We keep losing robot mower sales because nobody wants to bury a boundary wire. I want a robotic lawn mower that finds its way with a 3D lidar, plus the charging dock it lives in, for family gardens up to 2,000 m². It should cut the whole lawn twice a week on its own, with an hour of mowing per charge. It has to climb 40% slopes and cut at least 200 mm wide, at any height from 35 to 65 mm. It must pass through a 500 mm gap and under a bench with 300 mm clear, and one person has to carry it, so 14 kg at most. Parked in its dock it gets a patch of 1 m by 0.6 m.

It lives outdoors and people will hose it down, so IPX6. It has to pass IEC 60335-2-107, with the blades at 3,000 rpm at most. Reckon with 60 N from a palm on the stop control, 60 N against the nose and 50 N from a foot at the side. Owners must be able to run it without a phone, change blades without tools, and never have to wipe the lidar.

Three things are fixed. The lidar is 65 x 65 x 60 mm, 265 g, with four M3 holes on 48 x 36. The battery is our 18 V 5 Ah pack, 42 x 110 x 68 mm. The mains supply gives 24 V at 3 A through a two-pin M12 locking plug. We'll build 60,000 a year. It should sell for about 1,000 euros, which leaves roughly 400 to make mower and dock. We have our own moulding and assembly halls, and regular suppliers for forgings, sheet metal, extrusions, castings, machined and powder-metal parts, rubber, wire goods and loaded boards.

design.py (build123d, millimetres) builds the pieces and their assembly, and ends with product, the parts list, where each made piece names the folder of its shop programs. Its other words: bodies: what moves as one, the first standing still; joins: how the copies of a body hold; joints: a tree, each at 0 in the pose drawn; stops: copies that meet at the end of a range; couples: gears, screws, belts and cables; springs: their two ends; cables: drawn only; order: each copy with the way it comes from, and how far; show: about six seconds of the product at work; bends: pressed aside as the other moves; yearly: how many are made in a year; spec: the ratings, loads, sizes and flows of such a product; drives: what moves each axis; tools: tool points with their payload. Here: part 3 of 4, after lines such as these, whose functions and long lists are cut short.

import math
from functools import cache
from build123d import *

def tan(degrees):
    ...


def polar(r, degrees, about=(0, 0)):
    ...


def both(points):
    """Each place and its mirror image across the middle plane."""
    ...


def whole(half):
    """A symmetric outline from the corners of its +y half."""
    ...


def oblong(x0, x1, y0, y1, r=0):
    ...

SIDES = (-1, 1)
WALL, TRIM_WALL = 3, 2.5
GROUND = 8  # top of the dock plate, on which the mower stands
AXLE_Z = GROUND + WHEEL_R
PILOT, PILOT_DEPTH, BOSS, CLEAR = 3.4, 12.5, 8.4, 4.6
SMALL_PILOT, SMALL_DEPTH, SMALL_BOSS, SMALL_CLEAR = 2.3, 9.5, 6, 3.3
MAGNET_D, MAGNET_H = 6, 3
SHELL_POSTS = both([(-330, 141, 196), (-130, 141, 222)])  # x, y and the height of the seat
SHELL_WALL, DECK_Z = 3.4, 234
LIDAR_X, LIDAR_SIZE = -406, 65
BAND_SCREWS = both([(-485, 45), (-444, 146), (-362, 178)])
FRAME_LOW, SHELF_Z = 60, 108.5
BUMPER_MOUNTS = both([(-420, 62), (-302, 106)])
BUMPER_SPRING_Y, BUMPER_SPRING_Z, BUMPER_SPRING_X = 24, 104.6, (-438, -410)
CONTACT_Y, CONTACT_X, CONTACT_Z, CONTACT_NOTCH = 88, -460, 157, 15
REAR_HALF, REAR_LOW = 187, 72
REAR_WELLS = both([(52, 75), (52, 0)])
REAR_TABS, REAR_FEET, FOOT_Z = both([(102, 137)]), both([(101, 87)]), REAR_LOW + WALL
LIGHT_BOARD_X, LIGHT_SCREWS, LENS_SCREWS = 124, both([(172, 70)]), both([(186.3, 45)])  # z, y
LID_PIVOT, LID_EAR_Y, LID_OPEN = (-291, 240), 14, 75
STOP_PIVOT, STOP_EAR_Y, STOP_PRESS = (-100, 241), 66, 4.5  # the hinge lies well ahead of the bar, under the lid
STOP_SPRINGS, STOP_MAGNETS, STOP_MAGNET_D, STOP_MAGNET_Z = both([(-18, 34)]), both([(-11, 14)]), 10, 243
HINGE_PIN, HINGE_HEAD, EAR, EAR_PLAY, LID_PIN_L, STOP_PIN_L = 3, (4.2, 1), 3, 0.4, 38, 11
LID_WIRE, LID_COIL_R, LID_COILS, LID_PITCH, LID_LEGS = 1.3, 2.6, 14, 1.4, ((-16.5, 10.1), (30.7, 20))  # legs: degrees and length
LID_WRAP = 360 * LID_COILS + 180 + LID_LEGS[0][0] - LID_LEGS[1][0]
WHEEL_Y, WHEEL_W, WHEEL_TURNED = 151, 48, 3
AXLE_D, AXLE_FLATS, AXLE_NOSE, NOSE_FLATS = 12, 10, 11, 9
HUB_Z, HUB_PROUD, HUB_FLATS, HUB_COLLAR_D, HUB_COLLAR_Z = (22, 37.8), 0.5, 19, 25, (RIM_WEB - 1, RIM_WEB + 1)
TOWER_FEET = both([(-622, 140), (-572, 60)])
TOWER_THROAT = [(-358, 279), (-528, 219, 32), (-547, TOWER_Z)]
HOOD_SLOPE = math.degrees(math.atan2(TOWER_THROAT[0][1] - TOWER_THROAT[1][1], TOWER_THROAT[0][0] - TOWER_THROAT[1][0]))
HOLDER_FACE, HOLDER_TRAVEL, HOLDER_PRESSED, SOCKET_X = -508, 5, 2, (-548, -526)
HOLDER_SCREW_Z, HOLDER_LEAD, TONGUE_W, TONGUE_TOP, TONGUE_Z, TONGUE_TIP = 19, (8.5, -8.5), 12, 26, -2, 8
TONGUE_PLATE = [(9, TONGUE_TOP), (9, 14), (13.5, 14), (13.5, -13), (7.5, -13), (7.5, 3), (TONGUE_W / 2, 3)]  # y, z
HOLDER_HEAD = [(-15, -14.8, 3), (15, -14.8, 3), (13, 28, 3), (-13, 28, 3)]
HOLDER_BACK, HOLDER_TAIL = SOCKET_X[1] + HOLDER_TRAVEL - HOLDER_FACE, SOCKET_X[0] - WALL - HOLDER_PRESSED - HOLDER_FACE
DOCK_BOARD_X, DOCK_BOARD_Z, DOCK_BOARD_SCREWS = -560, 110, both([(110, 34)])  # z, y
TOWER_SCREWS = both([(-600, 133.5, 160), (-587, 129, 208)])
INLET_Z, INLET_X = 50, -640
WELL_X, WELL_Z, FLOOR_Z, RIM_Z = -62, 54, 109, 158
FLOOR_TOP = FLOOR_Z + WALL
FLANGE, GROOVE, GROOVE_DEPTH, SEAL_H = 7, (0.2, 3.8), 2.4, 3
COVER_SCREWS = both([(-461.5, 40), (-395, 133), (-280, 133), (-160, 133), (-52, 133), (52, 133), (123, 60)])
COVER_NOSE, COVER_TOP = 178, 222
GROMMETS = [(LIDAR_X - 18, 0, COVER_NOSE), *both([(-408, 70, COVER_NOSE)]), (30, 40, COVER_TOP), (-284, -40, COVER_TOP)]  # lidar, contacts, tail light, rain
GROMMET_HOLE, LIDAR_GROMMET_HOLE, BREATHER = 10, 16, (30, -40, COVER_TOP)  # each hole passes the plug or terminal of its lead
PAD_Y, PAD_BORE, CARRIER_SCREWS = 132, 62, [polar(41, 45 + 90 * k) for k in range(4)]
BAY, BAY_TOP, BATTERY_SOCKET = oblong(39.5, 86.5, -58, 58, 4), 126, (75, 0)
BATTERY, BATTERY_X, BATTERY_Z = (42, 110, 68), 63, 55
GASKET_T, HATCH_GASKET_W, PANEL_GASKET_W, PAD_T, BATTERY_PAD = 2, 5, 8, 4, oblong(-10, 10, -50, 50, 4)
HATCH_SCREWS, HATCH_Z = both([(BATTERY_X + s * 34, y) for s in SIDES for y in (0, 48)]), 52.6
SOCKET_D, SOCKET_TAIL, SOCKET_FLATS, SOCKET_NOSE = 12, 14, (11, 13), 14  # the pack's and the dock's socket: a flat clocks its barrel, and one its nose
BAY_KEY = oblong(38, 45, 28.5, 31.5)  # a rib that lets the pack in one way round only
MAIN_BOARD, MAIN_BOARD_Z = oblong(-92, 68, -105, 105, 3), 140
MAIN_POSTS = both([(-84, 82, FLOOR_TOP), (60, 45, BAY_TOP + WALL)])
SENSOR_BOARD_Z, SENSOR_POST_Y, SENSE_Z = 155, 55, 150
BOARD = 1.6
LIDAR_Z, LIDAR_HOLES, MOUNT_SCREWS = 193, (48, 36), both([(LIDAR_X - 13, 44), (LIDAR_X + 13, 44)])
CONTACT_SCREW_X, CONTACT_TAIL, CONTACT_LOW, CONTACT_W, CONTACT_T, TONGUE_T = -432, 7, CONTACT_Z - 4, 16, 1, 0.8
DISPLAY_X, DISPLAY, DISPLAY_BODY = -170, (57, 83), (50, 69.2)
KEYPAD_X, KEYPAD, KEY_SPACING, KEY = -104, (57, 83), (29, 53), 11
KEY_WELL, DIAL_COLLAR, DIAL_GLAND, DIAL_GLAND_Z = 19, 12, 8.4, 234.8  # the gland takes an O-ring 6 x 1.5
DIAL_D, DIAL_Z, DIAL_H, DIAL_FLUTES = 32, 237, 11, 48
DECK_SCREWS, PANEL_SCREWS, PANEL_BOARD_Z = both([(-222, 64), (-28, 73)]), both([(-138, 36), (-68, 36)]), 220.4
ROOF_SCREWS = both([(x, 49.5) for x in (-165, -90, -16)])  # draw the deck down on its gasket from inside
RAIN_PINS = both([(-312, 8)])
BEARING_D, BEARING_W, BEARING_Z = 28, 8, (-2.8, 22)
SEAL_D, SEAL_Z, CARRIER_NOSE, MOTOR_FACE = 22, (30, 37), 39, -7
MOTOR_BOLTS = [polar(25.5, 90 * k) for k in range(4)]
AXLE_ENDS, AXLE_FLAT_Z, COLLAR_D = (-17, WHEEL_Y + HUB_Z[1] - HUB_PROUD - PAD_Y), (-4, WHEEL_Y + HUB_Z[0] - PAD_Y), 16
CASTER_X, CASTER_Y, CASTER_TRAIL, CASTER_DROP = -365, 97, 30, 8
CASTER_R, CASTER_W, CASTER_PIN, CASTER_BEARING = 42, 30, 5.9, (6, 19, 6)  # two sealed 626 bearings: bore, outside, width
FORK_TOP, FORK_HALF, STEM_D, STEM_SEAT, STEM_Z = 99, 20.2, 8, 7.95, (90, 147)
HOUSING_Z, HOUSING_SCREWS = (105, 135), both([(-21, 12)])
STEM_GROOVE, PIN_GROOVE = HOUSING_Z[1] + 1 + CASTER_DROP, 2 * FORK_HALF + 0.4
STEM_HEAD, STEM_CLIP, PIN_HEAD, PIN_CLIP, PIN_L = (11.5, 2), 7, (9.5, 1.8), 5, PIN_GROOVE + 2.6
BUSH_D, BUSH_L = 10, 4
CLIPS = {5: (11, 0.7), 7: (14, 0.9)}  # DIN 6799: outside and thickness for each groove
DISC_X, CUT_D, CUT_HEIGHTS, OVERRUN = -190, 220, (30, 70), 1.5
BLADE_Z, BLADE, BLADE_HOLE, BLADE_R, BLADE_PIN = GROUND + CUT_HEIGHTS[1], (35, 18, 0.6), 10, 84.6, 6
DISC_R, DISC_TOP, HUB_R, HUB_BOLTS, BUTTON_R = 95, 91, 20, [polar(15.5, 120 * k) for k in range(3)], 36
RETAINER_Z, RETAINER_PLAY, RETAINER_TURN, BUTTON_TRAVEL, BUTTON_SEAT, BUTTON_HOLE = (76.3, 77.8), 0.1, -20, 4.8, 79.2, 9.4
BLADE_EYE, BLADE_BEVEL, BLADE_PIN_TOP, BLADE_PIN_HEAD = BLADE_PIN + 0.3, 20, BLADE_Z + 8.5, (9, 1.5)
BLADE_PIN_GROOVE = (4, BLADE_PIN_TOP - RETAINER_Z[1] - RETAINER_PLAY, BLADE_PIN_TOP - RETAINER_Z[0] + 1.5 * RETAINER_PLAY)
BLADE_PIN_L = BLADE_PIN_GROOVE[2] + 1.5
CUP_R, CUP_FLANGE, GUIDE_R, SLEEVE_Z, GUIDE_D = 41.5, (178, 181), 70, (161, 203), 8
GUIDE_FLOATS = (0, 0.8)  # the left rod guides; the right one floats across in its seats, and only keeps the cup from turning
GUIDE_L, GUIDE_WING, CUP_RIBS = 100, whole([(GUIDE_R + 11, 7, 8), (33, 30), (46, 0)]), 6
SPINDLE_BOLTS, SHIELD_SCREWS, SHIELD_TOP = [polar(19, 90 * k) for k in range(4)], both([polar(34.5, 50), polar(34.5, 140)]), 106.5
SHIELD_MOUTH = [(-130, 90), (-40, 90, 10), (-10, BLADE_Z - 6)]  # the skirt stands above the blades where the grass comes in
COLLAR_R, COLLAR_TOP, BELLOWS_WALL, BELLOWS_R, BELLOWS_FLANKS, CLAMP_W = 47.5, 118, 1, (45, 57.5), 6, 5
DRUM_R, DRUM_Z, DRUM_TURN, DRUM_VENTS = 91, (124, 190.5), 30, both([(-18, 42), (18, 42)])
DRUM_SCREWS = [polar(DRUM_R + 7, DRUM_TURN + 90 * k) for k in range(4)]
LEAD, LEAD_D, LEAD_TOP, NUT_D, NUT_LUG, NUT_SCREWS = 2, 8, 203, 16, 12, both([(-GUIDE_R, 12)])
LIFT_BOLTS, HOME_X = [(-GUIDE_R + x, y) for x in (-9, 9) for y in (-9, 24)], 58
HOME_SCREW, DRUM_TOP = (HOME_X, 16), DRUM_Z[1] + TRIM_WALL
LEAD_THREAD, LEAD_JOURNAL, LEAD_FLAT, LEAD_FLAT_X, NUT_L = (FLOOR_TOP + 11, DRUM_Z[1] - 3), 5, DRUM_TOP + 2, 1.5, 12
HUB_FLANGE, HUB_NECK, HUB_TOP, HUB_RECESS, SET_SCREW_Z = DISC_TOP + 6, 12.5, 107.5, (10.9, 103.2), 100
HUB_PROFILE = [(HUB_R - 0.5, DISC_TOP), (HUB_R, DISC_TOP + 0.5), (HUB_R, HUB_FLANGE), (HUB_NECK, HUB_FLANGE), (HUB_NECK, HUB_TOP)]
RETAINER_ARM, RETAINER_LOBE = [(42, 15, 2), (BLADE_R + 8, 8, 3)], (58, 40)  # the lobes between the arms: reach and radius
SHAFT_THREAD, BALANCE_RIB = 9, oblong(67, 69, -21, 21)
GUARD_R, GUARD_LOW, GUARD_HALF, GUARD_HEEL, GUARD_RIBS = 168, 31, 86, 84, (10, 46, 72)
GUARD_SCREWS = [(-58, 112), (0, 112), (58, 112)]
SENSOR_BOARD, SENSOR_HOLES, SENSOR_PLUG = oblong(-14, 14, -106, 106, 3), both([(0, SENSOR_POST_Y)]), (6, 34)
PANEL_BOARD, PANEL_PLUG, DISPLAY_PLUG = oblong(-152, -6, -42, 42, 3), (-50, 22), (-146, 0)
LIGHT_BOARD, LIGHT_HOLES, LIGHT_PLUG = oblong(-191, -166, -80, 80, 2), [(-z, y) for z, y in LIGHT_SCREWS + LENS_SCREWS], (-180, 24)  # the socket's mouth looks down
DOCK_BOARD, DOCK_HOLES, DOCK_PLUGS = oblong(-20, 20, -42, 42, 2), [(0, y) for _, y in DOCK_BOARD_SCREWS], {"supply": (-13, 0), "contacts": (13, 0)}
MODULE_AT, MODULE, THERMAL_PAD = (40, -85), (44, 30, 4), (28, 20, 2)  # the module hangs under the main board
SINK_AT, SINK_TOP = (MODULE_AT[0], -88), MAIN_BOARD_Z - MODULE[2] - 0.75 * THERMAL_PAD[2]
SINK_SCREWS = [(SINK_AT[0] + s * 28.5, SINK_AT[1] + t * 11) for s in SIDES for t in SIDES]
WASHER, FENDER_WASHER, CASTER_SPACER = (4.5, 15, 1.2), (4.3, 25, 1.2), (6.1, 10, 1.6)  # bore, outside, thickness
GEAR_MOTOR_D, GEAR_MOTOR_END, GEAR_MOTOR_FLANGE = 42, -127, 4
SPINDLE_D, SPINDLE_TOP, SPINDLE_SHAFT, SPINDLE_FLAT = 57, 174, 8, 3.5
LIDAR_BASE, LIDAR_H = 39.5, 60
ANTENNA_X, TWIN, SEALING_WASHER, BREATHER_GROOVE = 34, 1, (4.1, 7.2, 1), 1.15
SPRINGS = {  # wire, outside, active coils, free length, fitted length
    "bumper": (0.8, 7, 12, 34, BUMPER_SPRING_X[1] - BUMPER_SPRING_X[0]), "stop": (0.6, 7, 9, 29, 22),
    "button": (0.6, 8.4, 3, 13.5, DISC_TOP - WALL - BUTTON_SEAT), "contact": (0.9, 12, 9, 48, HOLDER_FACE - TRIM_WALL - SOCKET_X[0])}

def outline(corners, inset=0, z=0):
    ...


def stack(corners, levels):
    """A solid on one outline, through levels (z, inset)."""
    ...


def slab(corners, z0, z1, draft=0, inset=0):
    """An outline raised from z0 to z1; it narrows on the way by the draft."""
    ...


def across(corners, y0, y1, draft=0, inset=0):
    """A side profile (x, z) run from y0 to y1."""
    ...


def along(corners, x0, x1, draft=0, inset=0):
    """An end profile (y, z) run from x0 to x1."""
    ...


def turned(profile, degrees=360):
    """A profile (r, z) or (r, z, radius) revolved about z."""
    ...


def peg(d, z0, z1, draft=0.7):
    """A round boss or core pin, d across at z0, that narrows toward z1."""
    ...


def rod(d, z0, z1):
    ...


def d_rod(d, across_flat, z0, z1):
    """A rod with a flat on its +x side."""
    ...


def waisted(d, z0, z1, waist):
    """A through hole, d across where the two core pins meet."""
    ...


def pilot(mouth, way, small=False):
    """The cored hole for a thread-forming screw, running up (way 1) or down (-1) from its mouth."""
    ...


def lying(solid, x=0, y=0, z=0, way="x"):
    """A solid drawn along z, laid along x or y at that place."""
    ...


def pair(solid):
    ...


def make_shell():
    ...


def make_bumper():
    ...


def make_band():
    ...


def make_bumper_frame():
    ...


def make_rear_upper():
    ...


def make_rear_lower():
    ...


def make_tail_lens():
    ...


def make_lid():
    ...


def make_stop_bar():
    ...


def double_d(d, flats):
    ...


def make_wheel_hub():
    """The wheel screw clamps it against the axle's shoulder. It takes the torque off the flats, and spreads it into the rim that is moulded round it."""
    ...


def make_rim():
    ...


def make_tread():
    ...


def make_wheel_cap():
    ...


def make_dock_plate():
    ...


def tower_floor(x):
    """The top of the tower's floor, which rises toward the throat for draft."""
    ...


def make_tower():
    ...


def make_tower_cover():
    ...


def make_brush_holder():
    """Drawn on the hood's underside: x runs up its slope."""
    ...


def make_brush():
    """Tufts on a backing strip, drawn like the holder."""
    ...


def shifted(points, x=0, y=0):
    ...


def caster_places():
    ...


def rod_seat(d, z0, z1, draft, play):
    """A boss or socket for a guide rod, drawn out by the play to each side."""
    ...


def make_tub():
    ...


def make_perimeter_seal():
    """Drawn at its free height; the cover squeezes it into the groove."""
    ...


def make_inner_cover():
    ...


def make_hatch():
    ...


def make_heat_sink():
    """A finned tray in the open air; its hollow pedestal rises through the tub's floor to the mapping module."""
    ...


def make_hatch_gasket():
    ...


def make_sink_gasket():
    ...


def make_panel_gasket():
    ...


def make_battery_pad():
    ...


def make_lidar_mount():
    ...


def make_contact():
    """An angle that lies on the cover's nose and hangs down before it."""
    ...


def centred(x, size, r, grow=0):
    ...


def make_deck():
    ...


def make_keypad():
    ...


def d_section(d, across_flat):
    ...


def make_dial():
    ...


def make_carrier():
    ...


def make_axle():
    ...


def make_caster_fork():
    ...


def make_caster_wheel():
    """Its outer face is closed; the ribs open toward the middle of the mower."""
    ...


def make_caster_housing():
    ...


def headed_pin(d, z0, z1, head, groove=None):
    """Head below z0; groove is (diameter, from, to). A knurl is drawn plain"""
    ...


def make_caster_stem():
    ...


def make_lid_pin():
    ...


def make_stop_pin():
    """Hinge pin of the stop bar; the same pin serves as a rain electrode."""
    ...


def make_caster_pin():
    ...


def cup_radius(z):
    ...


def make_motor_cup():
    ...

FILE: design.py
def bellows_wall(out=0):
    """One face of the bellows, from the cuff on the tub's collar over three round folds to the cuff on the cup. Shut, the folds hang clear of collar and clamps."""
    low, high, top = COLLAR_TOP + 1, CUP_FLANGE[0] - CLAMP_W - 1.5, cup_radius(CUP_FLANGE[0] - 3)
    folds = [(BELLOWS_R[k % 2] + out * 1.7, low + (high - low) * k / BELLOWS_FLANKS, 1 + (out if k % 2 else BELLOWS_WALL - out)) for k in range(1, BELLOWS_FLANKS)]
    return [(COLLAR_R + out, FLOOR_TOP + 0.5), (COLLAR_R + out, low - out * 0.5), *folds, (top + out, high + out * 0.5), (top + out, CUP_FLANGE[0])]


def make_bellows():
    with BuildPart() as bellows:
        add(turned([*bellows_wall(), *bellows_wall(BELLOWS_WALL)[::-1]]))
    return bellows.part


def make_drum():
    low, roof = DRUM_Z
    top, guides, dome, seat = DRUM_TOP, list(zip(both([(0, GUIDE_R)]), GUIDE_FLOATS)), SLEEVE_Z[1] + OVERRUN + 1.5, FLOOR_TOP + GUIDE_L + 0.5
    nut_stop = CUP_FLANGE[1] + WALL + OVERRUN
    with BuildPart() as drum:
        add(turned([(DRUM_R, low), (DRUM_R - 1.8, top, 4), (26, top), (26, roof), (DRUM_R - 1.8 - TRIM_WALL, roof, 1.5), (DRUM_R - TRIM_WALL, low)]))
        with PolarLocations(0, 4, DRUM_TURN):
            add(slab(oblong(DRUM_R - 2, DRUM_R + 13, -7, 7, 5), low, low + WALL))
        add([*(Pos(*p) * (peg(23.4, roof + 1, dome + TRIM_WALL) + rod_seat(13.4, dome, seat + TRIM_WALL, 0.7, play)) for p, play in guides), Pos(-GUIDE_R, 0) * peg(16.4, roof + 1, nut_stop), Pos(*HOME_SCREW) * peg(SMALL_BOSS + 0.4, top, top - 8),
             *(slab(oblong(x - 1, x + 1, -58, 58), roof + 1, top + 3, 2) for x in (-36, 36))])
        add([*(Pos(*p) * (peg(18.4, roof, dome) + rod_seat(GUIDE_D + 0.04, seat, dome, -0.6, play)) for p, play in guides), Pos(-GUIDE_R, 0) * peg(12, top, nut_stop, -0.6), *(Pos(*p) * rod(3.4, roof, top) for p in LIFT_BOLTS),
             *(Pos(*p) * rod(CLEAR, low, low + WALL) for p in DRUM_SCREWS), *(Pos(*p) * rod(22, roof, top) for p in DRUM_VENTS), Pos(*HOME_SCREW) * pilot(top, -1, True)], mode=Mode.SUBTRACT)
    return drum.part


def lift_nut_blank():
    top = CUP_FLANGE[1]
    with BuildPart() as nut:
        add([slab(oblong(-10, 10, -17, 17, 6), top, top + WALL), peg(NUT_D, top, top - NUT_L)])
        with Locations(*shifted(NUT_SCREWS, GUIDE_R)):
            add(rod(SMALL_CLEAR, top, top + WALL), mode=Mode.SUBTRACT)
        add(peg(5.4, top - NUT_L, top + WALL, -0.6), mode=Mode.SUBTRACT)
    return nut.part


def make_lift_nut():
    with BuildPart() as nut:
        add(lift_nut_blank())
        add(rod(LEAD_D, CUP_FLANGE[1] - NUT_L, CUP_FLANGE[1] + WALL), mode=Mode.SUBTRACT)
    return nut.part


def make_lead_screw():
    """Thread 8 x 2, which locks itself; a journal below, a shank with a flat for the gear motor above."""
    (z0, z1), r = LEAD_THREAD, LEAD_JOURNAL / 2
    with BuildPart() as screw:
        add(turned([(0, FLOOR_TOP), (r - 0.5, FLOOR_TOP), (r, FLOOR_TOP + 0.5), (r, z0), (LEAD_D / 2, z0 + 1.5), (LEAD_D / 2, z1 - 1.5), (r, z1), (r, LEAD_TOP - 0.5), (r - 0.5, LEAD_TOP), (0, LEAD_TOP)]))
        add(slab(oblong(LEAD_FLAT_X, 4, -4, 4), LEAD_FLAT, LEAD_TOP), mode=Mode.SUBTRACT)
    return screw.part


def shield_mouth():
    return across([(SHIELD_MOUTH[0][0], 0), *SHIELD_MOUTH, (SHIELD_MOUTH[-1][0], 0)], -140, 140)


def make_shield():
    rim = CUT_D / 2 + 5
    with BuildPart() as shield:
        add(turned([(26, SHIELD_TOP), (62, SHIELD_TOP, 40), (rim + 2, 96, 10), (rim + 4, BLADE_Z - 6), (rim + 1.5, BLADE_Z - 6), (rim - 0.4, 93.9, 7.5), (61.8, SHIELD_TOP - TRIM_WALL, 37.5), (26, SHIELD_TOP - TRIM_WALL)]))
        add(shield_mouth(), mode=Mode.SUBTRACT)
        with Locations(*((*p, SHIELD_TOP) for p in SHIELD_SCREWS)):
            Hole(CLEAR / 2, TRIM_WALL)
    return shield.part


def make_side_guard():
    under = FLOOR_Z - WALL
    gussets = turned([(GUARD_HEEL + 2, under + 1), (GUARD_HEEL + 8, under - 1), (CUT_D / 2 + 12, under - 7), (GUARD_R - 2, GUARD_LOW + 5), (GUARD_R - 4.5, under + 1)])  # they pass over the shield
    with BuildPart() as guard:
        add(turned([(60, FLOOR_Z), (GUARD_R - 3, FLOOR_Z, 6), (GUARD_R, GUARD_LOW), (GUARD_R - WALL, GUARD_LOW), (GUARD_R - 3 - WALL, FLOOR_Z - WALL, 3), (60, FLOOR_Z - WALL)]))
        add(slab(oblong(-GUARD_HALF, GUARD_HALF, GUARD_HEEL - 1.4, 200, 8), GUARD_LOW, FLOOR_Z, 1), mode=Mode.INTERSECT)
        add([slab(oblong(s * x - 1.3, s * x + 1.3, GUARD_HEEL + 1, 200), under + 1, GUARD_LOW, 0.55) & gussets for x in GUARD_RIBS for s in SIDES])
        with Locations(*((*p, FLOOR_Z) for p in GUARD_SCREWS)):
            Hole(CLEAR / 2, WALL)
        with Locations(*((s * (SHELL_POSTS[-1][0] - DISC_X), SHELL_POSTS[-1][1], FLOOR_Z) for s in SIDES)):  # a driver reaches the shell's screw through here
            Hole(5, WALL)
    return guard.part


def make_disc_hub():
    (r, z), bore = HUB_RECESS, SPINDLE_SHAFT / 2
    with BuildPart() as hub:
        add(turned([(bore, DISC_TOP), *HUB_PROFILE, (r, HUB_TOP), (r, z), (bore + 0.4, z), (bore, z - 0.4)]))  # its rim shields the lip seal
        with Locations(*HUB_BOLTS):
            add(rod(4, DISC_TOP, HUB_FLANGE), mode=Mode.SUBTRACT)
        add(lying(rod(4, -HUB_NECK - 1, 0), z=SET_SCREW_Z), mode=Mode.SUBTRACT)
    return hub.part


def make_blade_disc():
    rim, plate, pocket = BLADE_Z + 2.5, DISC_TOP - WALL, DISC_TOP - 3.8
    with BuildPart() as disc:
        add(turned([(0, DISC_TOP), (HUB_R + 0.1, DISC_TOP), (HUB_R + 0.2, DISC_TOP + 2), (HUB_R + 2.2, DISC_TOP + 2), (HUB_R + 2.4, DISC_TOP), (46, DISC_TOP, 10), (60, rim + WALL, 10), (DISC_R, rim + WALL, 1), (DISC_R, rim),
                    (59.2, rim, 13), (45.2, plate, 7), (0, plate)]))
        add([peg(21, plate + 1, pocket - TRIM_WALL), peg(14, plate + 1, RETAINER_Z[1]), peg(BOSS, RETAINER_Z[1], RETAINER_Z[0] - RETAINER_PLAY)])
        add(peg(WASHER[1] + 1, pocket, DISC_TOP, -1), mode=Mode.SUBTRACT)  # room for the screw in the motor's shaft
        with PolarLocations(0, 1, 240):  # outweighs the button and its spring
            add(slab(BALANCE_RIB, rim + WALL, rim + WALL + 5, 1))
        with PolarLocations(BLADE_R, 3):
            add([peg(2 * BLADE_PIN, rim + 1, BLADE_Z + BLADE[2] + 0.4), peg(2 * BLADE_PIN, rim + 1, rim + 6)])
            add(waisted(BLADE_PIN - 0.08, BLADE_Z, rim + 6, rim + 2), mode=Mode.SUBTRACT)
        with PolarLocations(BUTTON_R, 3, 60):  # three towers; the first takes the button
            add(peg(17.6, plate + 1, RETAINER_Z[1] + 0.4))
            add(peg(13, plate, RETAINER_Z[1], -0.6), mode=Mode.SUBTRACT)
        (x0, y0, _), (x1, y1, _) = RETAINER_ARM
        with PolarLocations(0, 3, RETAINER_TURN):  # the retainer's arms stop on these pegs
            add(Pos(54, -y0 - (y1 - y0) * (54 - x0) / (x1 - x0) - 1.95) * peg(4, rim + 4, RETAINER_Z[0]))
        with Locations(*HUB_BOLTS):
            add(rod(4.5, plate, DISC_TOP), mode=Mode.SUBTRACT)
        add(peg(PILOT, RETAINER_Z[0] - RETAINER_PLAY, pocket - 1.8, 0.6), mode=Mode.SUBTRACT)
    return disc.part


def retainer_outline():
    """Three arms, each with a slot that opens to the side, and a lobe between one arm and the next."""
    root, tip, w = *RETAINER_ARM, BLADE_PIN_GROOVE[0] / 2 + 0.15
    slot = [(BLADE_R + w - 0.3, tip[1] + 0.7, 1), (BLADE_R + w, -w, 2), (BLADE_R - w, -w, 2), (BLADE_R - w - 0.5, tip[1] + 1.4, 1)]
    arm = [(root[0], -root[1], root[2]), (tip[0], -tip[1], tip[2]), tip, *slot, root, (*polar(RETAINER_LOBE[0], 60), RETAINER_LOBE[1])]
    return [(*polar(y, 120 * k + 90, polar(x, 120 * k)), r) for k in range(3) for x, y, r in arm]


def retainer_holes():
    return [(BOSS + 0.4, (0, 0)), *((BUTTON_HOLE, polar(BUTTON_R, 60 + 120 * k)) for k in range(3))]


def make_retainer():
    """Three steel arms lie under the blades and catch in the pins' grooves. With the button pressed in, it turns aside and the blades lift off; the grass drags it shut."""
    with BuildPart() as retainer:
        with BuildSketch():
            add(Face(outline(retainer_outline())))
            for d, at in retainer_holes():
                with Locations(at):
                    Circle(d / 2, mode=Mode.SUBTRACT)
        extrude(amount=RETAINER_Z[1] - RETAINER_Z[0])
    return retainer.part


def make_button():
    z = RETAINER_Z[1]
    tip = z - BUTTON_TRAVEL + 0.6
    with BuildPart() as button:
        add(turned([(0, tip), (4.3, tip, 0.8), (4.5, z), (6.3, z), (6.2, DISC_TOP - WALL - BUTTON_TRAVEL), (4.6, DISC_TOP - WALL - BUTTON_TRAVEL), (4.5, BUTTON_SEAT), (3.2, BUTTON_SEAT), (3.1, tip + 1.5), (0, tip + 1.5)]))
    return button.part


def blade_outline():
    return oblong(-BLADE_HOLE, BLADE[0] - BLADE_HOLE, -BLADE[1] / 2, BLADE[1] / 2, 0.5)

def make_blade():
    length, width, thick = BLADE
    with BuildPart() as blade:
        add(slab(blade_outline(), 0, thick))
        Cylinder(BLADE_EYE / 2, 2 * thick, mode=Mode.SUBTRACT)
        add(pair(along([(width / 2, 0), (width / 2, thick), (width / 2 - thick / tan(BLADE_BEVEL), thick)], -length, length)), mode=Mode.SUBTRACT)  # both edges are ground
    return blade.part


def make_blade_pin():
    return headed_pin(BLADE_PIN, 0, BLADE_PIN_L, BLADE_PIN_HEAD, BLADE_PIN_GROOVE)


# ================================================================ dock contacts
def make_contact_holder():
    """Drawn with its face at x = 0, about the middle of its shank."""
    shank, tail = oblong(-13, 13, -13, 13, 2.4), HOLDER_TAIL
    with BuildPart() as holder:
        add(along(HOLDER_HEAD, HOLDER_BACK, 0, 2))
        add(along(HOLDER_HEAD, HOLDER_BACK, -TRIM_WALL, 2, 2.2), mode=Mode.SUBTRACT)
        add([along(shank, -1, tail + WALL + HOLDER_PRESSED + HOLDER_TRAVEL + 0.5, 0.6, -0.2) - along(shank, -1, tail, -0.6, 2.2),
             lying(peg(BOSS + 0.8, -1, tail, 0.6)), lying(peg(SMALL_BOSS + 0.4, -1, -11), z=HOLDER_SCREW_Z)])
        add([lying(peg(PILOT, tail, tail + 14, 0.6)), lying(peg(5.8, 0, tail + 16, 0.6)), lying(pilot(0, -1, True), z=HOLDER_SCREW_Z), lying(rod(3.6, -3, 1), 0, *HOLDER_LEAD)], mode=Mode.SUBTRACT)
    return holder.part


def make_dock_contact():
    """A plate on the holder's face; its tongue reaches under the mower's nose."""
    t, reach, top = TONGUE_T, CONTACT_X - HOLDER_FACE, TONGUE_TOP
    with BuildPart() as contact:
        add(along([(y, z) for z, y in whole([(z, y) for y, z in TONGUE_PLATE])], 0, t))
        add(across([(0, top), (0, TONGUE_Z, 4 * t), (reach, TONGUE_Z, 4 * t), (reach, TONGUE_Z + TONGUE_TIP), (reach - t, TONGUE_Z + TONGUE_TIP), (reach - t, TONGUE_Z + t, 3 * t), (t, TONGUE_Z + t, 3 * t), (t, top)],
                   -TONGUE_W / 2, TONGUE_W / 2))
        add(lying(rod(SMALL_CLEAR, -1, 2), z=HOLDER_SCREW_Z), mode=Mode.SUBTRACT)
    return contact.part


# ================================================================ circuit boards
def bare_board(corners, holes):
    with BuildPart() as board:
        add(slab(corners, 0, BOARD))
        with Locations(*((p[0], p[1], BOARD) for p in holes)):
            Hole(1.6, BOARD)
    return board.part


def make_main_board():
    return bare_board(MAIN_BOARD, MAIN_POSTS)


def make_sensor_board():
    return bare_board(SENSOR_BOARD, SENSOR_HOLES)


def make_panel_board():
    with BuildPart() as board:
        add(bare_board(PANEL_BOARD, PANEL_SCREWS))
        with BuildSketch(), Locations(*both([(KEYPAD_X, 5.6)])):  # for the encoder's lugs
            SlotOverall(2.8, 1.5)
        extrude(amount=BOARD, mode=Mode.SUBTRACT)
    return board.part


def make_light_board():
    return bare_board(LIGHT_BOARD, LIGHT_HOLES)


def make_dock_board():
    return bare_board(DOCK_BOARD, DOCK_HOLES)


# ================================================================ springs
def revolved(profile):
    with BuildPart() as piece:
        add(turned(profile))
    return piece.part


def ring(bore, outside, height):
    return revolved(oblong(bore / 2, outside / 2, 0, height))


def coil_spring(name):
    wire, outside, _, _, fitted = SPRINGS[name]
    return ring(outside - 2 * wire, outside, fitted)


def make_bumper_spring():
    return coil_spring("bumper")


def make_stop_spring():
    return coil_spring("stop")


def make_button_spring():
    return coil_spring("button")


def make_contact_spring():
    return coil_spring("contact")


def lid_spring_legs():
    """Root and tip of the leg on the deck and of the leg under the lid; the coil lies along y."""
    half, legs = LID_WRAP / 360 * LID_PITCH / 2, []
    for s, (angle, length) in zip(SIDES, LID_LEGS):
        root = polar(LID_COIL_R, angle + s * 90)
        legs.append([Vector(x, s * half, z) for x, z in (root, polar(length, angle, root))])
    return legs


def make_lid_spring():
    legs = lid_spring_legs()
    half = legs[1][0].Y + LID_WIRE / 2 + 0.05
    with BuildPart() as spring:
        add(lying(turned(oblong(LID_COIL_R - LID_WIRE / 2 - 0.02, LID_COIL_R + LID_WIRE / 2 + 0.02, -half, half)), way="y"))
        add([Solid.make_cylinder(LID_WIRE / 2, (tip - root).length, Plane(root, z_dir=tip - root)) for root, tip in legs])
    return spring.part


# ================================================================ standard parts
def make_tapping_screw(d, length):
    r, head = {4.2: (4, 3.5), 2.9: (2.75, 2.4)}[d]
    return revolved([(0, -length), (0.1 * d, -length), (d / 2, 0.8 * d - length), (d / 2, 0), (r, 0), (r, 0.58 * head), (0.65 * r, head), (0, head)])


def make_button_screw(d, length):
    r, head = {3: (2.85, 1.65), 4: (3.8, 2.2), 6: (5.25, 3.3)}[d]
    return revolved([(0, -length), (0.39 * d, -length), (d / 2, 0.11 * d - length), (d / 2, 0), (r, 0), (r, 0.15 * head), (0.9 * r, 0.4 * head), (0.4 * r, head), (0, head)])


def make_cap_screw():
    return revolved([(0, -10), (1.55, -10), (2, -9.5), (2, 0), (3.5, 0), (3.5, 3.6), (3.15, 4), (0, 4)])


def make_set_screw():
    return revolved([(0, -8), (1.55, -8), (2, -7.5), (2, 0), (0, 0)])


def make_pin(d, length):
    c = min(d / 10, 0.5)
    return revolved([(0, 0), (d / 2 - c, 0), (d / 2, c), (d / 2, length - c), (d / 2 - c, length), (0, length)])


def make_e_clip(groove):
    with BuildPart() as clip:
        with BuildSketch():
            Circle(CLIPS[groove][0] / 2)
            Circle(groove / 2, mode=Mode.SUBTRACT)
            Rectangle(2 * groove, 0.85 * groove, align=(Align.MIN, Align.CENTER), mode=Mode.SUBTRACT)
        extrude(amount=CLIPS[groove][1])
    return clip.part


def make_o_ring(bore, cord):
    with BuildPart() as seal:
        Torus((bore + cord) / 2, cord / 2)
    return seal.part


def make_lip_seal(bore, outside, width):
    r, big = bore / 2, outside / 2
    return revolved([(big, 0), (big, width), (r + 0.6, width), (r, 0.35 * width), (r + 1.2, 0.2 * width), (r + 1.8, width - 1.5), (big - 1.2, width - 1.5), (big - 1.2, 0)])


def make_band_clamp(seat):
    """Drawn tight round a cuff of the bellows on a seat of that radius."""
    bore = 2 * (seat + BELLOWS_WALL)
    return ring(bore, bore + 1, CLAMP_W)


def make_bush():
    """Its flange's seat lies at z = 0. The knurl round it is drawn plain"""
    return revolved([(4.03, -BUSH_L), (BUSH_D / 2 - 0.3, -BUSH_L), (BUSH_D / 2, 0.5 - BUSH_L), (BUSH_D / 2, 0), (7.5, 0), (7.5, 1), (4.03, 1)])


def make_grommet(lead, places=(0,), hole=GROMMET_HOLE):
    """It is slit, so that it goes round leads that have their plugs on. Drawn as fitted, with the slit pressed shut."""
    r = hole / 2
    with BuildPart() as grommet:
        add(turned([(0, -WALL - 1.5), (r - 0.2, -WALL - 1.5), (r + 1, -WALL - 0.3), (r + 1, -WALL), (r, -WALL), (r, 0), (r + 2, 0), (r + 2, 1.5, 1), (0, 1.5)]))
        with Locations(*((0, y, 1.5) for y in places)):
            Hole(lead / 2, WALL + 3)
    return grommet.part


def make_breather():
    r = GROMMET_HOLE / 2
    return revolved([(r - 1, -WALL - 3), (r - 0.3, -WALL - 3), (r + 0.4, -WALL - 0.4), (r + 0.4, -WALL), (r - 0.05, -WALL), (r - 0.05, BREATHER_GROOVE), (7, BREATHER_GROOVE), (7, 0), (8, 0), (8, 5, 1.5), (0, 5), (0, 3), (r - 1, 3)])


# ================================================================ bought units
def make_wheel_motor():
    r, back = GEAR_MOTOR_D / 2, MOTOR_FACE - GEAR_MOTOR_FLANGE
    with BuildPart() as motor:
        add(turned([(0, GEAR_MOTOR_END), (r, GEAR_MOTOR_END, 2), (r, -67), (r - 1, -67), (r - 1, -64), (r, -64), (r, back), (30, back), (30, MOTOR_FACE), (BEARING_D / 2 - 0.03, MOTOR_FACE),
                    (BEARING_D / 2 - 0.03, BEARING_Z[0] - 0.2), (10.05, BEARING_Z[0] - 0.2), (10.05, AXLE_ENDS[0] - 4.1), (0, AXLE_ENDS[0] - 4.1)]))
        with Locations(*MOTOR_BOLTS):
            add(rod(4.4, back, MOTOR_FACE), mode=Mode.SUBTRACT)
    return motor.part


def make_wheel_motor_output():
    with BuildPart() as output:
        add(rod(20, AXLE_ENDS[0] - 4, AXLE_FLAT_Z[0] - 0.3))
        extrude(Pos(0, 0, AXLE_ENDS[0] - 0.5) * double_d(AXLE_D + 0.05, AXLE_FLATS + 0.05), amount=20, mode=Mode.SUBTRACT)
    return output.part


def make_blade_motor():
    r = SPINDLE_D / 2
    with BuildPart() as motor:
        add(turned([(4.05, FLOOR_TOP), (r, FLOOR_TOP), (r, FLOOR_TOP + 12), (r - 0.6, FLOOR_TOP + 12), (r - 0.6, SPINDLE_TOP - 14), (r, SPINDLE_TOP - 14), (r, SPINDLE_TOP, 3), (0, SPINDLE_TOP),
                    (0, SPINDLE_TOP - 7.9), (4.05, SPINDLE_TOP - 7.9)]))
        with Locations(*SPINDLE_BOLTS):
            add(rod(4, FLOOR_TOP, FLOOR_TOP + 7), mode=Mode.SUBTRACT)
    return motor.part


def make_blade_motor_shaft():
    with BuildPart() as shaft:
        add(turned([(0, DISC_TOP), (3.5, DISC_TOP), (SPINDLE_SHAFT / 2 - 0.015, DISC_TOP + 0.5), (SPINDLE_SHAFT / 2 - 0.015, SPINDLE_TOP - 8), (0, SPINDLE_TOP - 8)]))
        add(slab(oblong(-5, -SPINDLE_FLAT, -5, 5), SET_SCREW_Z - 2.5, SET_SCREW_Z + 2.5), mode=Mode.SUBTRACT)  # the set screw stands between its shoulders
        add(rod(4, DISC_TOP, DISC_TOP + SHAFT_THREAD), mode=Mode.SUBTRACT)  # a screw and washer in its end carry the hub
    return shaft.part


def make_lift_motor():
    """Drawn about the lead screw, on the drum's roof."""
    with BuildPart() as motor:
        add([slab(oblong(-16, 16, -15, 31, 3), 0, 21.5), lying(turned([(0, 30), (12.2, 30), (12.2, 62, 1), (10, 62), (10, 70), (0, 70)]), 3, 0, 12.4, "y")])
        add([rod(11.1, 0, 14.1), *(Pos(*p) * rod(3, 0, 5) for p in shifted(LIFT_BOLTS, GUIDE_R))], mode=Mode.SUBTRACT)
    return motor.part


def make_lift_motor_output():
    with BuildPart() as output:
        add(rod(11, LEAD_FLAT - DRUM_TOP + 0.3, 14))
        extrude(d_section(5.05, 4.05), amount=LEAD_TOP - DRUM_TOP + 0.1, mode=Mode.SUBTRACT)
    return output.part


def make_home_switch():
    with BuildPart() as switch:
        add([slab(oblong(-6, 6, -9, 10, 1), 0, 6), slab(oblong(-5, 5, 9, HOME_SCREW[1] + 5, 2), 0, TRIM_WALL)])
        with Locations((0, HOME_SCREW[1])):
            add(rod(SMALL_CLEAR, 0, TRIM_WALL), mode=Mode.SUBTRACT)
    return switch.part


def lidar_holes():
    return both([(s * LIDAR_HOLES[0] / 2, LIDAR_HOLES[1] / 2) for s in SIDES])


def make_lidar():
    with BuildPart() as lidar:
        add(stack(centred(0, (LIDAR_SIZE, LIDAR_SIZE), 14), [(0, 0), (LIDAR_BASE - 9, 0), (LIDAR_BASE - 5, 3)]))
        add(turned([(0, 1), (26, 1), (26, LIDAR_BASE), (22, LIDAR_BASE), (22, LIDAR_H, 19), (0, LIDAR_H)]))
        with Locations(*lidar_holes()):
            add(rod(3, 0, 5), mode=Mode.SUBTRACT)
    return lidar.part


def block(size, r):
    with BuildPart() as piece:
        add(slab(centred(0, size, r), 0, size[2]))
    return piece.part


def make_battery():
    with BuildPart() as pack:
        add(slab(centred(BATTERY_X, BATTERY, 3), BATTERY_Z, BATTERY_Z + BATTERY[2]))
        add(slab(BAY_KEY, BATTERY_Z, BATTERY_Z + BATTERY[2], inset=-0.6), mode=Mode.SUBTRACT)
        with Locations((*BATTERY_SOCKET, BATTERY_Z + BATTERY[2])):  # its plug, with a lead-in
            add([d_rod(SOCKET_NOSE + 0.4, SOCKET_FLATS[1] + 0.4, -8, 0), peg(17, 0, -3, 45)], mode=Mode.SUBTRACT)
    return pack.part


def make_display():
    with BuildPart() as display:
        add([slab(centred(0, DISPLAY, 6), 0, 1.2), slab(centred(0, DISPLAY_BODY, 0.5), -3.5, 0)])
    return display.part


def make_encoder():
    with BuildPart() as encoder:
        add([slab(centred(0, (12, 12), 0.5), 0, 6.5), rod(7, 6.5, 11.5)])
        add(rod(6.05, 3, 12), mode=Mode.SUBTRACT)
    return encoder.part


def make_encoder_shaft():
    flat = DIAL_Z + 0.3 - PANEL_BOARD_Z - BOARD
    with BuildPart() as shaft:
        add(rod(6, 3.05, flat))
        extrude(Pos(0, 0, flat) * d_section(6, 4.5), amount=6.7)
    return shaft.part


def make_socket():
    with BuildPart() as socket:
        add([d_rod(SOCKET_D, SOCKET_FLATS[0], -SOCKET_TAIL, 0), rod(17, 0, 2), d_rod(SOCKET_NOSE, SOCKET_FLATS[1], 2, 10)])
        add(rod(10, 3, 10), mode=Mode.SUBTRACT)
    return socket.part


def make_socket_nut():
    with BuildPart() as nut:
        with BuildSketch():
            RegularPolygon(9, 6, major_radius=False)
            Circle(SOCKET_D / 2, mode=Mode.SUBTRACT)
        extrude(amount=6)
    return nut.part


# ================================================================ assembly
FLIP, TO_TAIL, TO_NOSE, TO_RIGHT = Rot(180, 0, 0), Rot(0, 90, 0), Rot(0, -90, 0), Rot(-90, 0, 0)  # where each turns a piece's +z
UNDER_HOOD = Pos(TOWER_THROAT[0][0], 0, TOWER_THROAT[0][1]) * Rot(0, -HOOD_SLOPE, 0)
CUTTER, LIFT, DRIVES = Pos(DISC_X, 0), Pos(DISC_X - GUIDE_R, 0), [Pos(0, s * PAD_Y, AXLE_Z) * Rot(-s * 90, 0, 0) for s in SIDES]
AXLES = [drive * Rot(0, 0, -s * WHEEL_TURNED) for drive, s in zip(DRIVES, SIDES)]
WHEELS = [axle * Pos(0, 0, WHEEL_Y - PAD_Y) for axle in AXLES]
CASTERS = [Pos(*p) for p in caster_places()]
CASTER_AXLES = [caster * Pos(CASTER_TRAIL, 0, GROUND + CASTER_R) * TO_RIGHT for caster in CASTERS]
CASTER_FACES = [axle * way * Pos(0, 0, CASTER_W / 2) for axle in CASTER_AXLES for way in (FLIP, Pos())]
GUIDES = [CUTTER * Pos(0, s * GUIDE_R) for s in SIDES]
BLADES = [CUTTER * Rot(0, 0, 120 * k) * Pos(BLADE_R, 0) for k in range(3)]
BUTTON_AT = polar(BUTTON_R, 60, (DISC_X, 0))
HOLDERS = [Pos(HOLDER_FACE, s * CONTACT_Y, CONTACT_Z) for s in SIDES]
SHELF_UNDER, MAIN_TOP, PANEL_TOP = SHELF_Z - TRIM_WALL, MAIN_BOARD_Z + BOARD, PANEL_BOARD_Z + BOARD

if __name__ == "__main__":
    screw, long_screw, small_screw = make_tapping_screw(4.2, 13), make_tapping_screw(4.2, 16), make_tapping_screw(2.9, 9.5)
    m3, m4, long_m4, cap_screw, wheel_screw = make_button_screw(3, 6), make_button_screw(4, 8), make_button_screw(4, 10), make_cap_screw(), make_button_screw(6, 12)
    washer, wheel_washer, sealing_washer, magnet, bush = ring(*WASHER), ring(6.4, 18, 1.6), ring(*SEALING_WASHER), make_pin(MAGNET_D, MAGNET_H), make_bush()
    contact_grommet, twin_grommet, socket, socket_nut, wheel_hub = make_grommet(3), make_grommet(1.5, (-TWIN, TWIN)), make_socket(), make_socket_nut(), make_wheel_hub()
    outer_ring, inner_ring, axle_seal, o_ring = ring(17.6, BEARING_D, BEARING_W), ring(AXLE_D, 17.1, BEARING_W), make_lip_seal(AXLE_D, SEAL_D, 7), make_o_ring(64, 2.5)
    carrier, axle, wheel_motor, wheel_output, rim, tread, cap = make_carrier(), make_axle(), make_wheel_motor(), make_wheel_motor_output(), make_rim(), make_tread(), make_wheel_cap()
    fork, caster_wheel, housing, stem, caster_pin = make_caster_fork(), make_caster_wheel(), make_caster_housing(), make_caster_stem(), make_caster_pin()
    caster_outer_ring, caster_inner_ring, caster_spacer = ring(10.7, *CASTER_BEARING[1:]), ring(CASTER_BEARING[0], 10.2, CASTER_BEARING[2]), ring(*CASTER_SPACER)
    fender_washer, stop_magnet = ring(*FENDER_WASHER), make_pin(STOP_MAGNET_D, MAGNET_H)
    stem_clip, pin_clip, guide_rod, stop_pin = make_e_clip(STEM_CLIP), make_e_clip(PIN_CLIP), make_pin(GUIDE_D, GUIDE_L), make_stop_pin()
    blade, blade_pin, guard, contact, holder, dock_contact = make_blade(), make_blade_pin(), make_side_guard(), make_contact(), make_contact_holder(), make_dock_contact()
    bumper_spring, stop_spring, contact_spring = make_bumper_spring(), make_stop_spring(), make_contact_spring()
    assembly = Compound(children=[
        Pos() * make_dock_plate(),  # Dock plate-1
        Pos() * make_tower(),  # Tower-1
        *[Pos(x, y, tower_floor(x + 2)) * screw for x, y in TOWER_FEET],  # Tower screw
        Pos() * make_tower_cover(),  # Tower cover-1
        *[Pos(x - WALL, y, z) * TO_NOSE * long_screw for x, y, z in TOWER_SCREWS],  # Tower cover screw
        Pos(INLET_X, 0, INLET_Z) * TO_NOSE * socket,  # Supply socket-1
        Pos(INLET_X + WALL, 0, INLET_Z) * TO_TAIL * socket_nut,  # Socket nut-1
        Pos(DOCK_BOARD_X, 0, DOCK_BOARD_Z) * TO_NOSE * make_dock_board(),  # Dock board-1
        *[Pos(DOCK_BOARD_X - BOARD, y, z) * TO_NOSE * small_screw for z, y in DOCK_BOARD_SCREWS],  # Dock board screw
        *[place * holder for place in HOLDERS],  # Contact holder
        *[place * dock_contact for place in HOLDERS],  # Dock contact
        *[place * Pos(TONGUE_T, 0, HOLDER_SCREW_Z) * TO_TAIL * small_screw for place in HOLDERS],  # Dock contact screw
        *[place * Pos(-TRIM_WALL, 0, 0) * TO_NOSE * contact_spring for place in HOLDERS],  # Contact spring
        *[place * Pos(HOLDER_TAIL, 0, 0) * TO_NOSE * washer for place in HOLDERS],  # Holder washer
        *[place * Pos(HOLDER_TAIL - WASHER[2], 0, 0) * TO_NOSE * screw for place in HOLDERS],  # Holder screw
        UNDER_HOOD * make_brush_holder(),  # Brush holder-1
        UNDER_HOOD * make_brush(),  # Brush-1
        Pos() * make_tub(),  # Tub-1
        Pos(0, 0, RIM_Z - GROOVE_DEPTH) * make_perimeter_seal(),  # Perimeter seal-1
        Pos() * make_inner_cover(),  # Inner cover-1
        *[Pos(*p, RIM_Z + WALL) * screw for p in COVER_SCREWS],  # Cover screw
        Pos(*GROMMETS[0]) * make_grommet(6, hole=LIDAR_GROMMET_HOLE),  # Lidar grommet-1
        *[Pos(*p) * contact_grommet for p in GROMMETS[1:3]],  # Contact grommet
        *[Pos(*p) * twin_grommet for p in GROMMETS[3:]],  # Twin grommet
        Pos(*BREATHER) * make_breather(),  # Breather-1
        Pos(*BREATHER) * Pos(0, 0, BREATHER_GROOVE / 2) * make_o_ring(10, 1.5),  # Breather O-ring-1
        Pos(ANTENNA_X, 0, COVER_TOP - WALL) * FLIP * block((12, 40, 0.4), 1),  # Antenna-1
        Pos(*BATTERY_SOCKET, BAY_TOP) * FLIP * socket,  # Battery socket-1
        Pos(*BATTERY_SOCKET, BAY_TOP + WALL) * socket_nut,  # Socket nut-2
        Pos() * make_battery(),  # Battery-1
        Pos(BATTERY_X - 7, 0, BATTERY_Z + BATTERY[2]) * make_battery_pad(),  # Battery pad-1
        Pos(0, 0, WELL_Z - GASKET_T) * make_hatch_gasket(),  # Hatch gasket-1
        Pos() * make_hatch(),  # Hatch-1
        *[Pos(*p, HATCH_Z - WALL) * FLIP * long_screw for p in HATCH_SCREWS],  # Hatch screw
        Pos(0, 0, MAIN_BOARD_Z) * make_main_board(),  # Main board-1
        *[Pos(x, y, MAIN_TOP) * small_screw for x, y, _ in MAIN_POSTS],  # Main board screw
        Pos(*MODULE_AT, MAIN_BOARD_Z) * FLIP * block(MODULE, 1),  # Mapping module-1
        Pos(*SINK_AT, SINK_TOP) * block(THERMAL_PAD, 2),  # Thermal pad-1
        Pos(0, 0, WELL_Z - GASKET_T) * make_sink_gasket(),  # Sink gasket-1
        Pos() * make_heat_sink(),  # Heat sink-1
        *[Pos(*p, HATCH_Z - WALL) * FLIP * long_screw for p in SINK_SCREWS],  # Sink screw
        Pos(CASTER_X, 0, SENSOR_BOARD_Z) * make_sensor_board(),  # Sensor board-1
        *[Pos(CASTER_X, y, SENSOR_BOARD_Z + BOARD) * small_screw for _, y in SENSOR_HOLES],  # Sensor board screw
        Pos() * make_lidar_mount(),  # Lidar mount-1
        *[Pos(*p, COVER_NOSE + 1 + WALL) * screw for p in MOUNT_SCREWS],  # Mount screw
        Pos(LIDAR_X, 0, LIDAR_Z) * make_lidar(),  # Lidar-1
        *[Pos(LIDAR_X + x, y, LIDAR_Z - WALL) * FLIP * m3 for x, y in lidar_holes()],  # Lidar screw, thread lock
        *[Pos(0, s * CONTACT_Y) * contact for s in SIDES],  # Contact
        *[Pos(CONTACT_SCREW_X, s * CONTACT_Y, COVER_NOSE + 1 + CONTACT_T) * screw for s in SIDES],  # Contact screw
        Pos(0, 0, COVER_TOP) * make_panel_gasket(),  # Panel gasket-1
        Pos() * make_deck(),  # Deck-1
        *[Pos(*p, COVER_TOP + WALL) * screw for p in DECK_SCREWS],  # Deck screw
        *[Pos(*p, COVER_TOP - WALL) * FLIP * small_screw for p in ROOF_SCREWS],  # Roof screw
        *[Pos(*p, DECK_Z - TRIM_WALL - 2) * stop_pin for p in RAIN_PINS],  # Rain electrode
        Pos(DISPLAY_X, 0, DECK_Z) * make_display(),  # Display-1
        Pos() * make_keypad(),  # Keypad-1
        Pos(0, 0, PANEL_BOARD_Z) * make_panel_board(),  # Panel board-1
        *[Pos(*p, PANEL_BOARD_Z) * FLIP * small_screw for p in PANEL_SCREWS],  # Panel board screw
        Pos(KEYPAD_X, 0, PANEL_TOP) * make_encoder(),  # Encoder-1
        Pos(KEYPAD_X, 0, PANEL_TOP) * make_encoder_shaft(),  # Encoder shaft-1
        Pos(KEYPAD_X, 0, DIAL_GLAND_Z + 0.75) * make_o_ring(6, 1.5),  # Dial O-ring-1
        Pos(KEYPAD_X, 0, DIAL_Z) * make_dial(),  # Dial-1
        Pos() * make_lid(),  # Lid-1
        Pos(LID_PIVOT[0], -LID_PIN_L / 2, LID_PIVOT[1]) * TO_RIGHT * make_lid_pin(),  # Lid pin-1
        Pos(LID_PIVOT[0], 0, LID_PIVOT[1]) * make_lid_spring(),  # Lid spring-1
        Pos() * make_stop_bar(),  # Stop bar-1
        *[Pos(STOP_PIVOT[0], s * (STOP_EAR_Y + 1.5 * EAR + EAR_PLAY + 0.05), STOP_PIVOT[1]) * Rot(s * 90, 0, 0) * stop_pin for s in SIDES],  # Stop pin
        *[Pos(*p, DECK_Z) * stop_spring for p in STOP_SPRINGS],  # Stop spring
        *[Pos(*p, STOP_MAGNET_Z) * stop_magnet for p in STOP_MAGNETS],  # Stop magnet
        *[place * carrier for place in DRIVES],  # Carrier
        *[place * Pos(*p, 4) * screw for place in DRIVES for p in CARRIER_SCREWS],  # Carrier screw
        *[place * Pos(0, 0, 0.98) * o_ring for place in DRIVES],  # Carrier O-ring
        *[place * Pos(0, 0, SEAL_Z[0]) * axle_seal for place in DRIVES],  # Axle seal
        *[place * Pos(0, 0, z) * outer_ring for place in DRIVES for z in BEARING_Z],  # Bearing outer ring
        *[place * Pos(0, 0, z) * inner_ring for place in DRIVES for z in BEARING_Z],  # Bearing inner ring
        *[place * axle for place in AXLES],  # Axle
        *[place * wheel_motor for place in DRIVES],  # Wheel motor
        *[place * wheel_output for place in AXLES],  # Wheel motor output
        *[place * Pos(*p, MOTOR_FACE - GEAR_MOTOR_FLANGE) * FLIP * cap_screw for place in DRIVES for p in MOTOR_BOLTS],  # Wheel motor screw, thread lock
        *[place * wheel_hub for place in WHEELS],  # Wheel hub
        *[place * rim for place in WHEELS],  # Rim
        *[place * tread for place in WHEELS],  # Tread
        *[place * cap for place in WHEELS],  # Wheel cap
        *[place * Pos(0, 0, HUB_Z[1]) * wheel_washer for place in WHEELS],  # Wheel washer
        *[place * Pos(0, 0, HUB_Z[1] + 1.6) * wheel_screw for place in WHEELS],  # Wheel screw, thread lock
        *[place * housing for place in CASTERS],  # Caster housing
        *[place * Pos(*p, HOUSING_Z[0]) * FLIP * long_screw for place in CASTERS for p in HOUSING_SCREWS],  # Caster screw
        *[place * Pos(0, 0, z) * way * bush for place in CASTERS for z, way in zip(HOUSING_Z, (FLIP, Pos()))],  # Caster bush
        *[place * fork for place in CASTERS],  # Caster fork
        *[place * stem for place in CASTERS],  # Caster stem
        *[place * Pos(0, 0, STEM_GROOVE) * stem_clip for place in CASTERS],  # Stem clip
        *[place * Pos(0, 0, STEM_Z[1]) * magnet for place in CASTERS],  # Stem magnet
        *[place * way * caster_wheel for place, way in zip(CASTER_AXLES, (FLIP, Pos()))],  # Caster wheel
        *[place * FLIP * caster_outer_ring for place in CASTER_FACES],  # Caster bearing outer ring
        *[place * FLIP * caster_inner_ring for place in CASTER_FACES],  # Caster bearing inner ring
        *[place * caster_spacer for place in CASTER_FACES],  # Caster spacer
        *[place * Pos(0, 0, -FORK_HALF - 0.1) * caster_pin for place in CASTER_AXLES],  # Caster pin
        *[place * Pos(0, 0, PIN_GROOVE - FORK_HALF - 0.1) * pin_clip for place in CASTER_AXLES],  # Pin clip
        *[place * Pos(0, 0, FLOOR_TOP) * guide_rod for place in GUIDES],  # Guide rod
        CUTTER * make_drum(),  # Drum-1
        *[CUTTER * Pos(*p, DRUM_Z[0] + WALL) * screw for p in DRUM_SCREWS],  # Drum screw
        LIFT * Pos(0, 0, DRUM_TOP) * make_lift_motor(),  # Lift motor-1
        LIFT * Pos(0, 0, DRUM_TOP) * make_lift_motor_output(),  # Lift motor output-1
        *[CUTTER * Pos(*p, DRUM_Z[1]) * FLIP * m3 for p in LIFT_BOLTS],  # Lift motor screw, thread lock
        LIFT * make_lead_screw(),  # Lead screw-1
        CUTTER * Pos(HOME_X, 0, DRUM_TOP) * make_home_switch(),  # Home switch-1
        CUTTER * Pos(*HOME_SCREW, DRUM_TOP + TRIM_WALL) * small_screw,  # Home switch screw-1
        CUTTER * make_bellows(),  # Bellows-1
        CUTTER * Pos(0, 0, COLLAR_TOP - CLAMP_W - 0.3) * make_band_clamp(COLLAR_R),  # Lower band clamp-1
        CUTTER * Pos(0, 0, CUP_FLANGE[0] - CLAMP_W - 0.5) * make_band_clamp(cup_radius(CUP_FLANGE[0] - 3)),  # Upper band clamp-1
        CUTTER * make_motor_cup(),  # Motor cup-1
        *[place * Pos(0, 0, z) * way * bush for place in GUIDES for z, way in zip(SLEEVE_Z, (FLIP, Pos()))],  # Guide bush
        CUTTER * Pos(HOME_X, 0, CUP_FLANGE[1] + 6 - MAGNET_H) * magnet,  # Home magnet-1
        LIFT * make_lift_nut(),  # Lift nut-1
        *[CUTTER * Pos(*p, CUP_FLANGE[1] + WALL) * small_screw for p in NUT_SCREWS],  # Nut screw
        CUTTER * Pos(0, 0, FLOOR_TOP - 0.5) * FLIP * make_lip_seal(SPINDLE_SHAFT - 0.03, 16, 5),  # Spindle seal-1
        CUTTER * make_blade_motor(),  # Blade motor-1
        CUTTER * make_blade_motor_shaft(),  # Blade motor shaft-1
        *[CUTTER * Pos(*p, FLOOR_Z) * FLIP * sealing_washer for p in SPINDLE_BOLTS],  # Sealing washer
        *[CUTTER * Pos(*p, FLOOR_Z - SEALING_WASHER[2]) * FLIP * long_m4 for p in SPINDLE_BOLTS],  # Blade motor screw, thread lock
        CUTTER * make_shield(),  # Shield-1
        *[CUTTER * Pos(*p, SHIELD_TOP - TRIM_WALL) * FLIP * screw for p in SHIELD_SCREWS],  # Shield screw
        CUTTER * make_disc_hub(),  # Disc hub-1
        CUTTER * Pos(-SPINDLE_FLAT - 8, 0, SET_SCREW_Z) * TO_NOSE * make_set_screw(),  # Set screw, thread lock-1
        CUTTER * Pos(0, 0, DISC_TOP) * FLIP * washer,  # Hub washer-1
        CUTTER * Pos(0, 0, DISC_TOP - WASHER[2]) * FLIP * m4,  # Hub screw, thread lock-1
        CUTTER * make_blade_disc(),  # Blade disc-1
        *[CUTTER * Pos(*p, DISC_TOP - WALL) * FLIP * m4 for p in HUB_BOLTS],  # Disc screw, thread lock
        *[place * Pos(0, 0, BLADE_PIN_TOP) * FLIP * blade_pin for place in BLADES],  # Blade pin
        *[place * Pos(0, 0, BLADE_Z) * blade for place in BLADES],  # Blade
        CUTTER * Pos(0, 0, RETAINER_Z[0]) * make_retainer(),  # Retainer-1
        CUTTER * Pos(0, 0, RETAINER_Z[0] - RETAINER_PLAY) * FLIP * washer,  # Retainer washer-1
        CUTTER * Pos(0, 0, RETAINER_Z[0] - RETAINER_PLAY - WASHER[2]) * FLIP * make_tapping_screw(4.2, 9.5),  # Retainer screw-1
        Pos(*BUTTON_AT) * make_button(),  # Button-1
        Pos(*BUTTON_AT, DISC_TOP - WALL) * FLIP * make_button_spring(),  # Button spring-1
        *[CUTTER * Rot(0, 0, turn) * guard for turn in (180, 0)],  # Side guard

        *[CUTTER * Pos(*p, FLOOR_Z - WALL) * FLIP * screw for p in both(GUARD_SCREWS)],  # Guard screw
        Pos() * make_bumper_frame(),  # Bumper frame-1
        Pos() * make_bumper(),  # Bumper-1
        Pos() * make_band(),  # Band-1
        *[Pos(*p, SHELF_UNDER) * FLIP * long_screw for p in BAND_SCREWS],  # Band screw
        Pos(CASTER_X, 0, SENSE_Z - MAGNET_H) * magnet,  # Bumper magnet-1
        *[Pos(BUMPER_SPRING_X[0], s * BUMPER_SPRING_Y, BUMPER_SPRING_Z) * TO_TAIL * bumper_spring for s in SIDES],  # Bumper spring
        *[Pos(*p, SHELF_UNDER - 0.3) * FLIP * fender_washer for p in BUMPER_MOUNTS],  # Bumper washer
        *[Pos(*p, SHELF_UNDER - 0.3 - FENDER_WASHER[2]) * FLIP * screw for p in BUMPER_MOUNTS],  # Bumper screw
        Pos() * make_rear_lower(),  # Rear lower-1
        *[Pos(*p, RIM_Z + WALL) * screw for p in REAR_TABS],  # Rear lower screw
        *[Pos(*p, REAR_LOW) * FLIP * screw for p in REAR_FEET],  # Rear foot screw
        Pos() * make_tail_lens(),  # Tail lens-1
        Pos(LIGHT_BOARD_X - BOARD, 0, 0) * TO_TAIL * make_light_board(),  # Light board-1
        *[Pos(LIGHT_BOARD_X - BOARD, y, z) * TO_NOSE * small_screw for z, y in LIGHT_SCREWS + LENS_SCREWS],  # Light board screw
        Pos() * make_rear_upper(),  # Rear upper-1
        *[Pos(*p, COVER_TOP + WALL) * screw for p in REAR_WELLS],  # Rear upper screw
        Pos() * make_shell(),  # Shell-1
        *[Pos(x, y, z - WALL) * FLIP * long_screw for x, y, z in SHELL_POSTS],  # Shell screw
    ])


# ================================================================ product
UP, DOWN, NOSE, TAIL, LEFT, RIGHT = [0, 0, 1], [0, 0, -1], [-1, 0, 0], [1, 0, 0], [0, -1, 0], [0, 1, 0]
GREY, DARK, BLACK = "#55575a plastic", "#3c3d40 plastic", "#222325 plastic"
HANDS = ((1, "left", LEFT, RIGHT), (2, "right", RIGHT, LEFT))  # copy, name, outward, inward


def made(material, finishes):
    return {name: {"folder": name.lower().replace(" ", "_"), "material": material, "finish": finish} for name, finish in finishes.items()}


def bought(article, *names, **words):
    return {name: {"bought": article, **words} for name in names}


def thread(male, d, pitch, start, end):
    return {"male": male, "d": d, "pitch": pitch, "from": list(start), "to": list(end)}


def one(*names):
    return [f"{name}-1" for name in names]


def run(name, count, group=1):
    """The first count copies of a piece, or the second lot of so many."""
    return [f"{name}-{(group - 1) * count + k + 1}" for k in range(count)]


def put(copies, way=None, travel=40, **words):
    return {"put": [copies] if isinstance(copies, str) else copies, **({"from": way, "travel": travel} if way else {}), **words}


def group(name, first, *steps):
    return {"group": name, "steps": [put(first), *steps]}


def joint(name, kind, on, at, axis, moves=None, **words):
    return {"name": name, "type": kind, "on": on, "moves": moves or name, "at": list(at), "axis": axis, **words}


def stop(name, at, a, b):
    return {"joint": name, "at": at, "between": [a, b]}


def spring(copy, body, start, other, end):
    return {"copy": copy, "from": [body, list(start)], "to": [other, list(end)]}
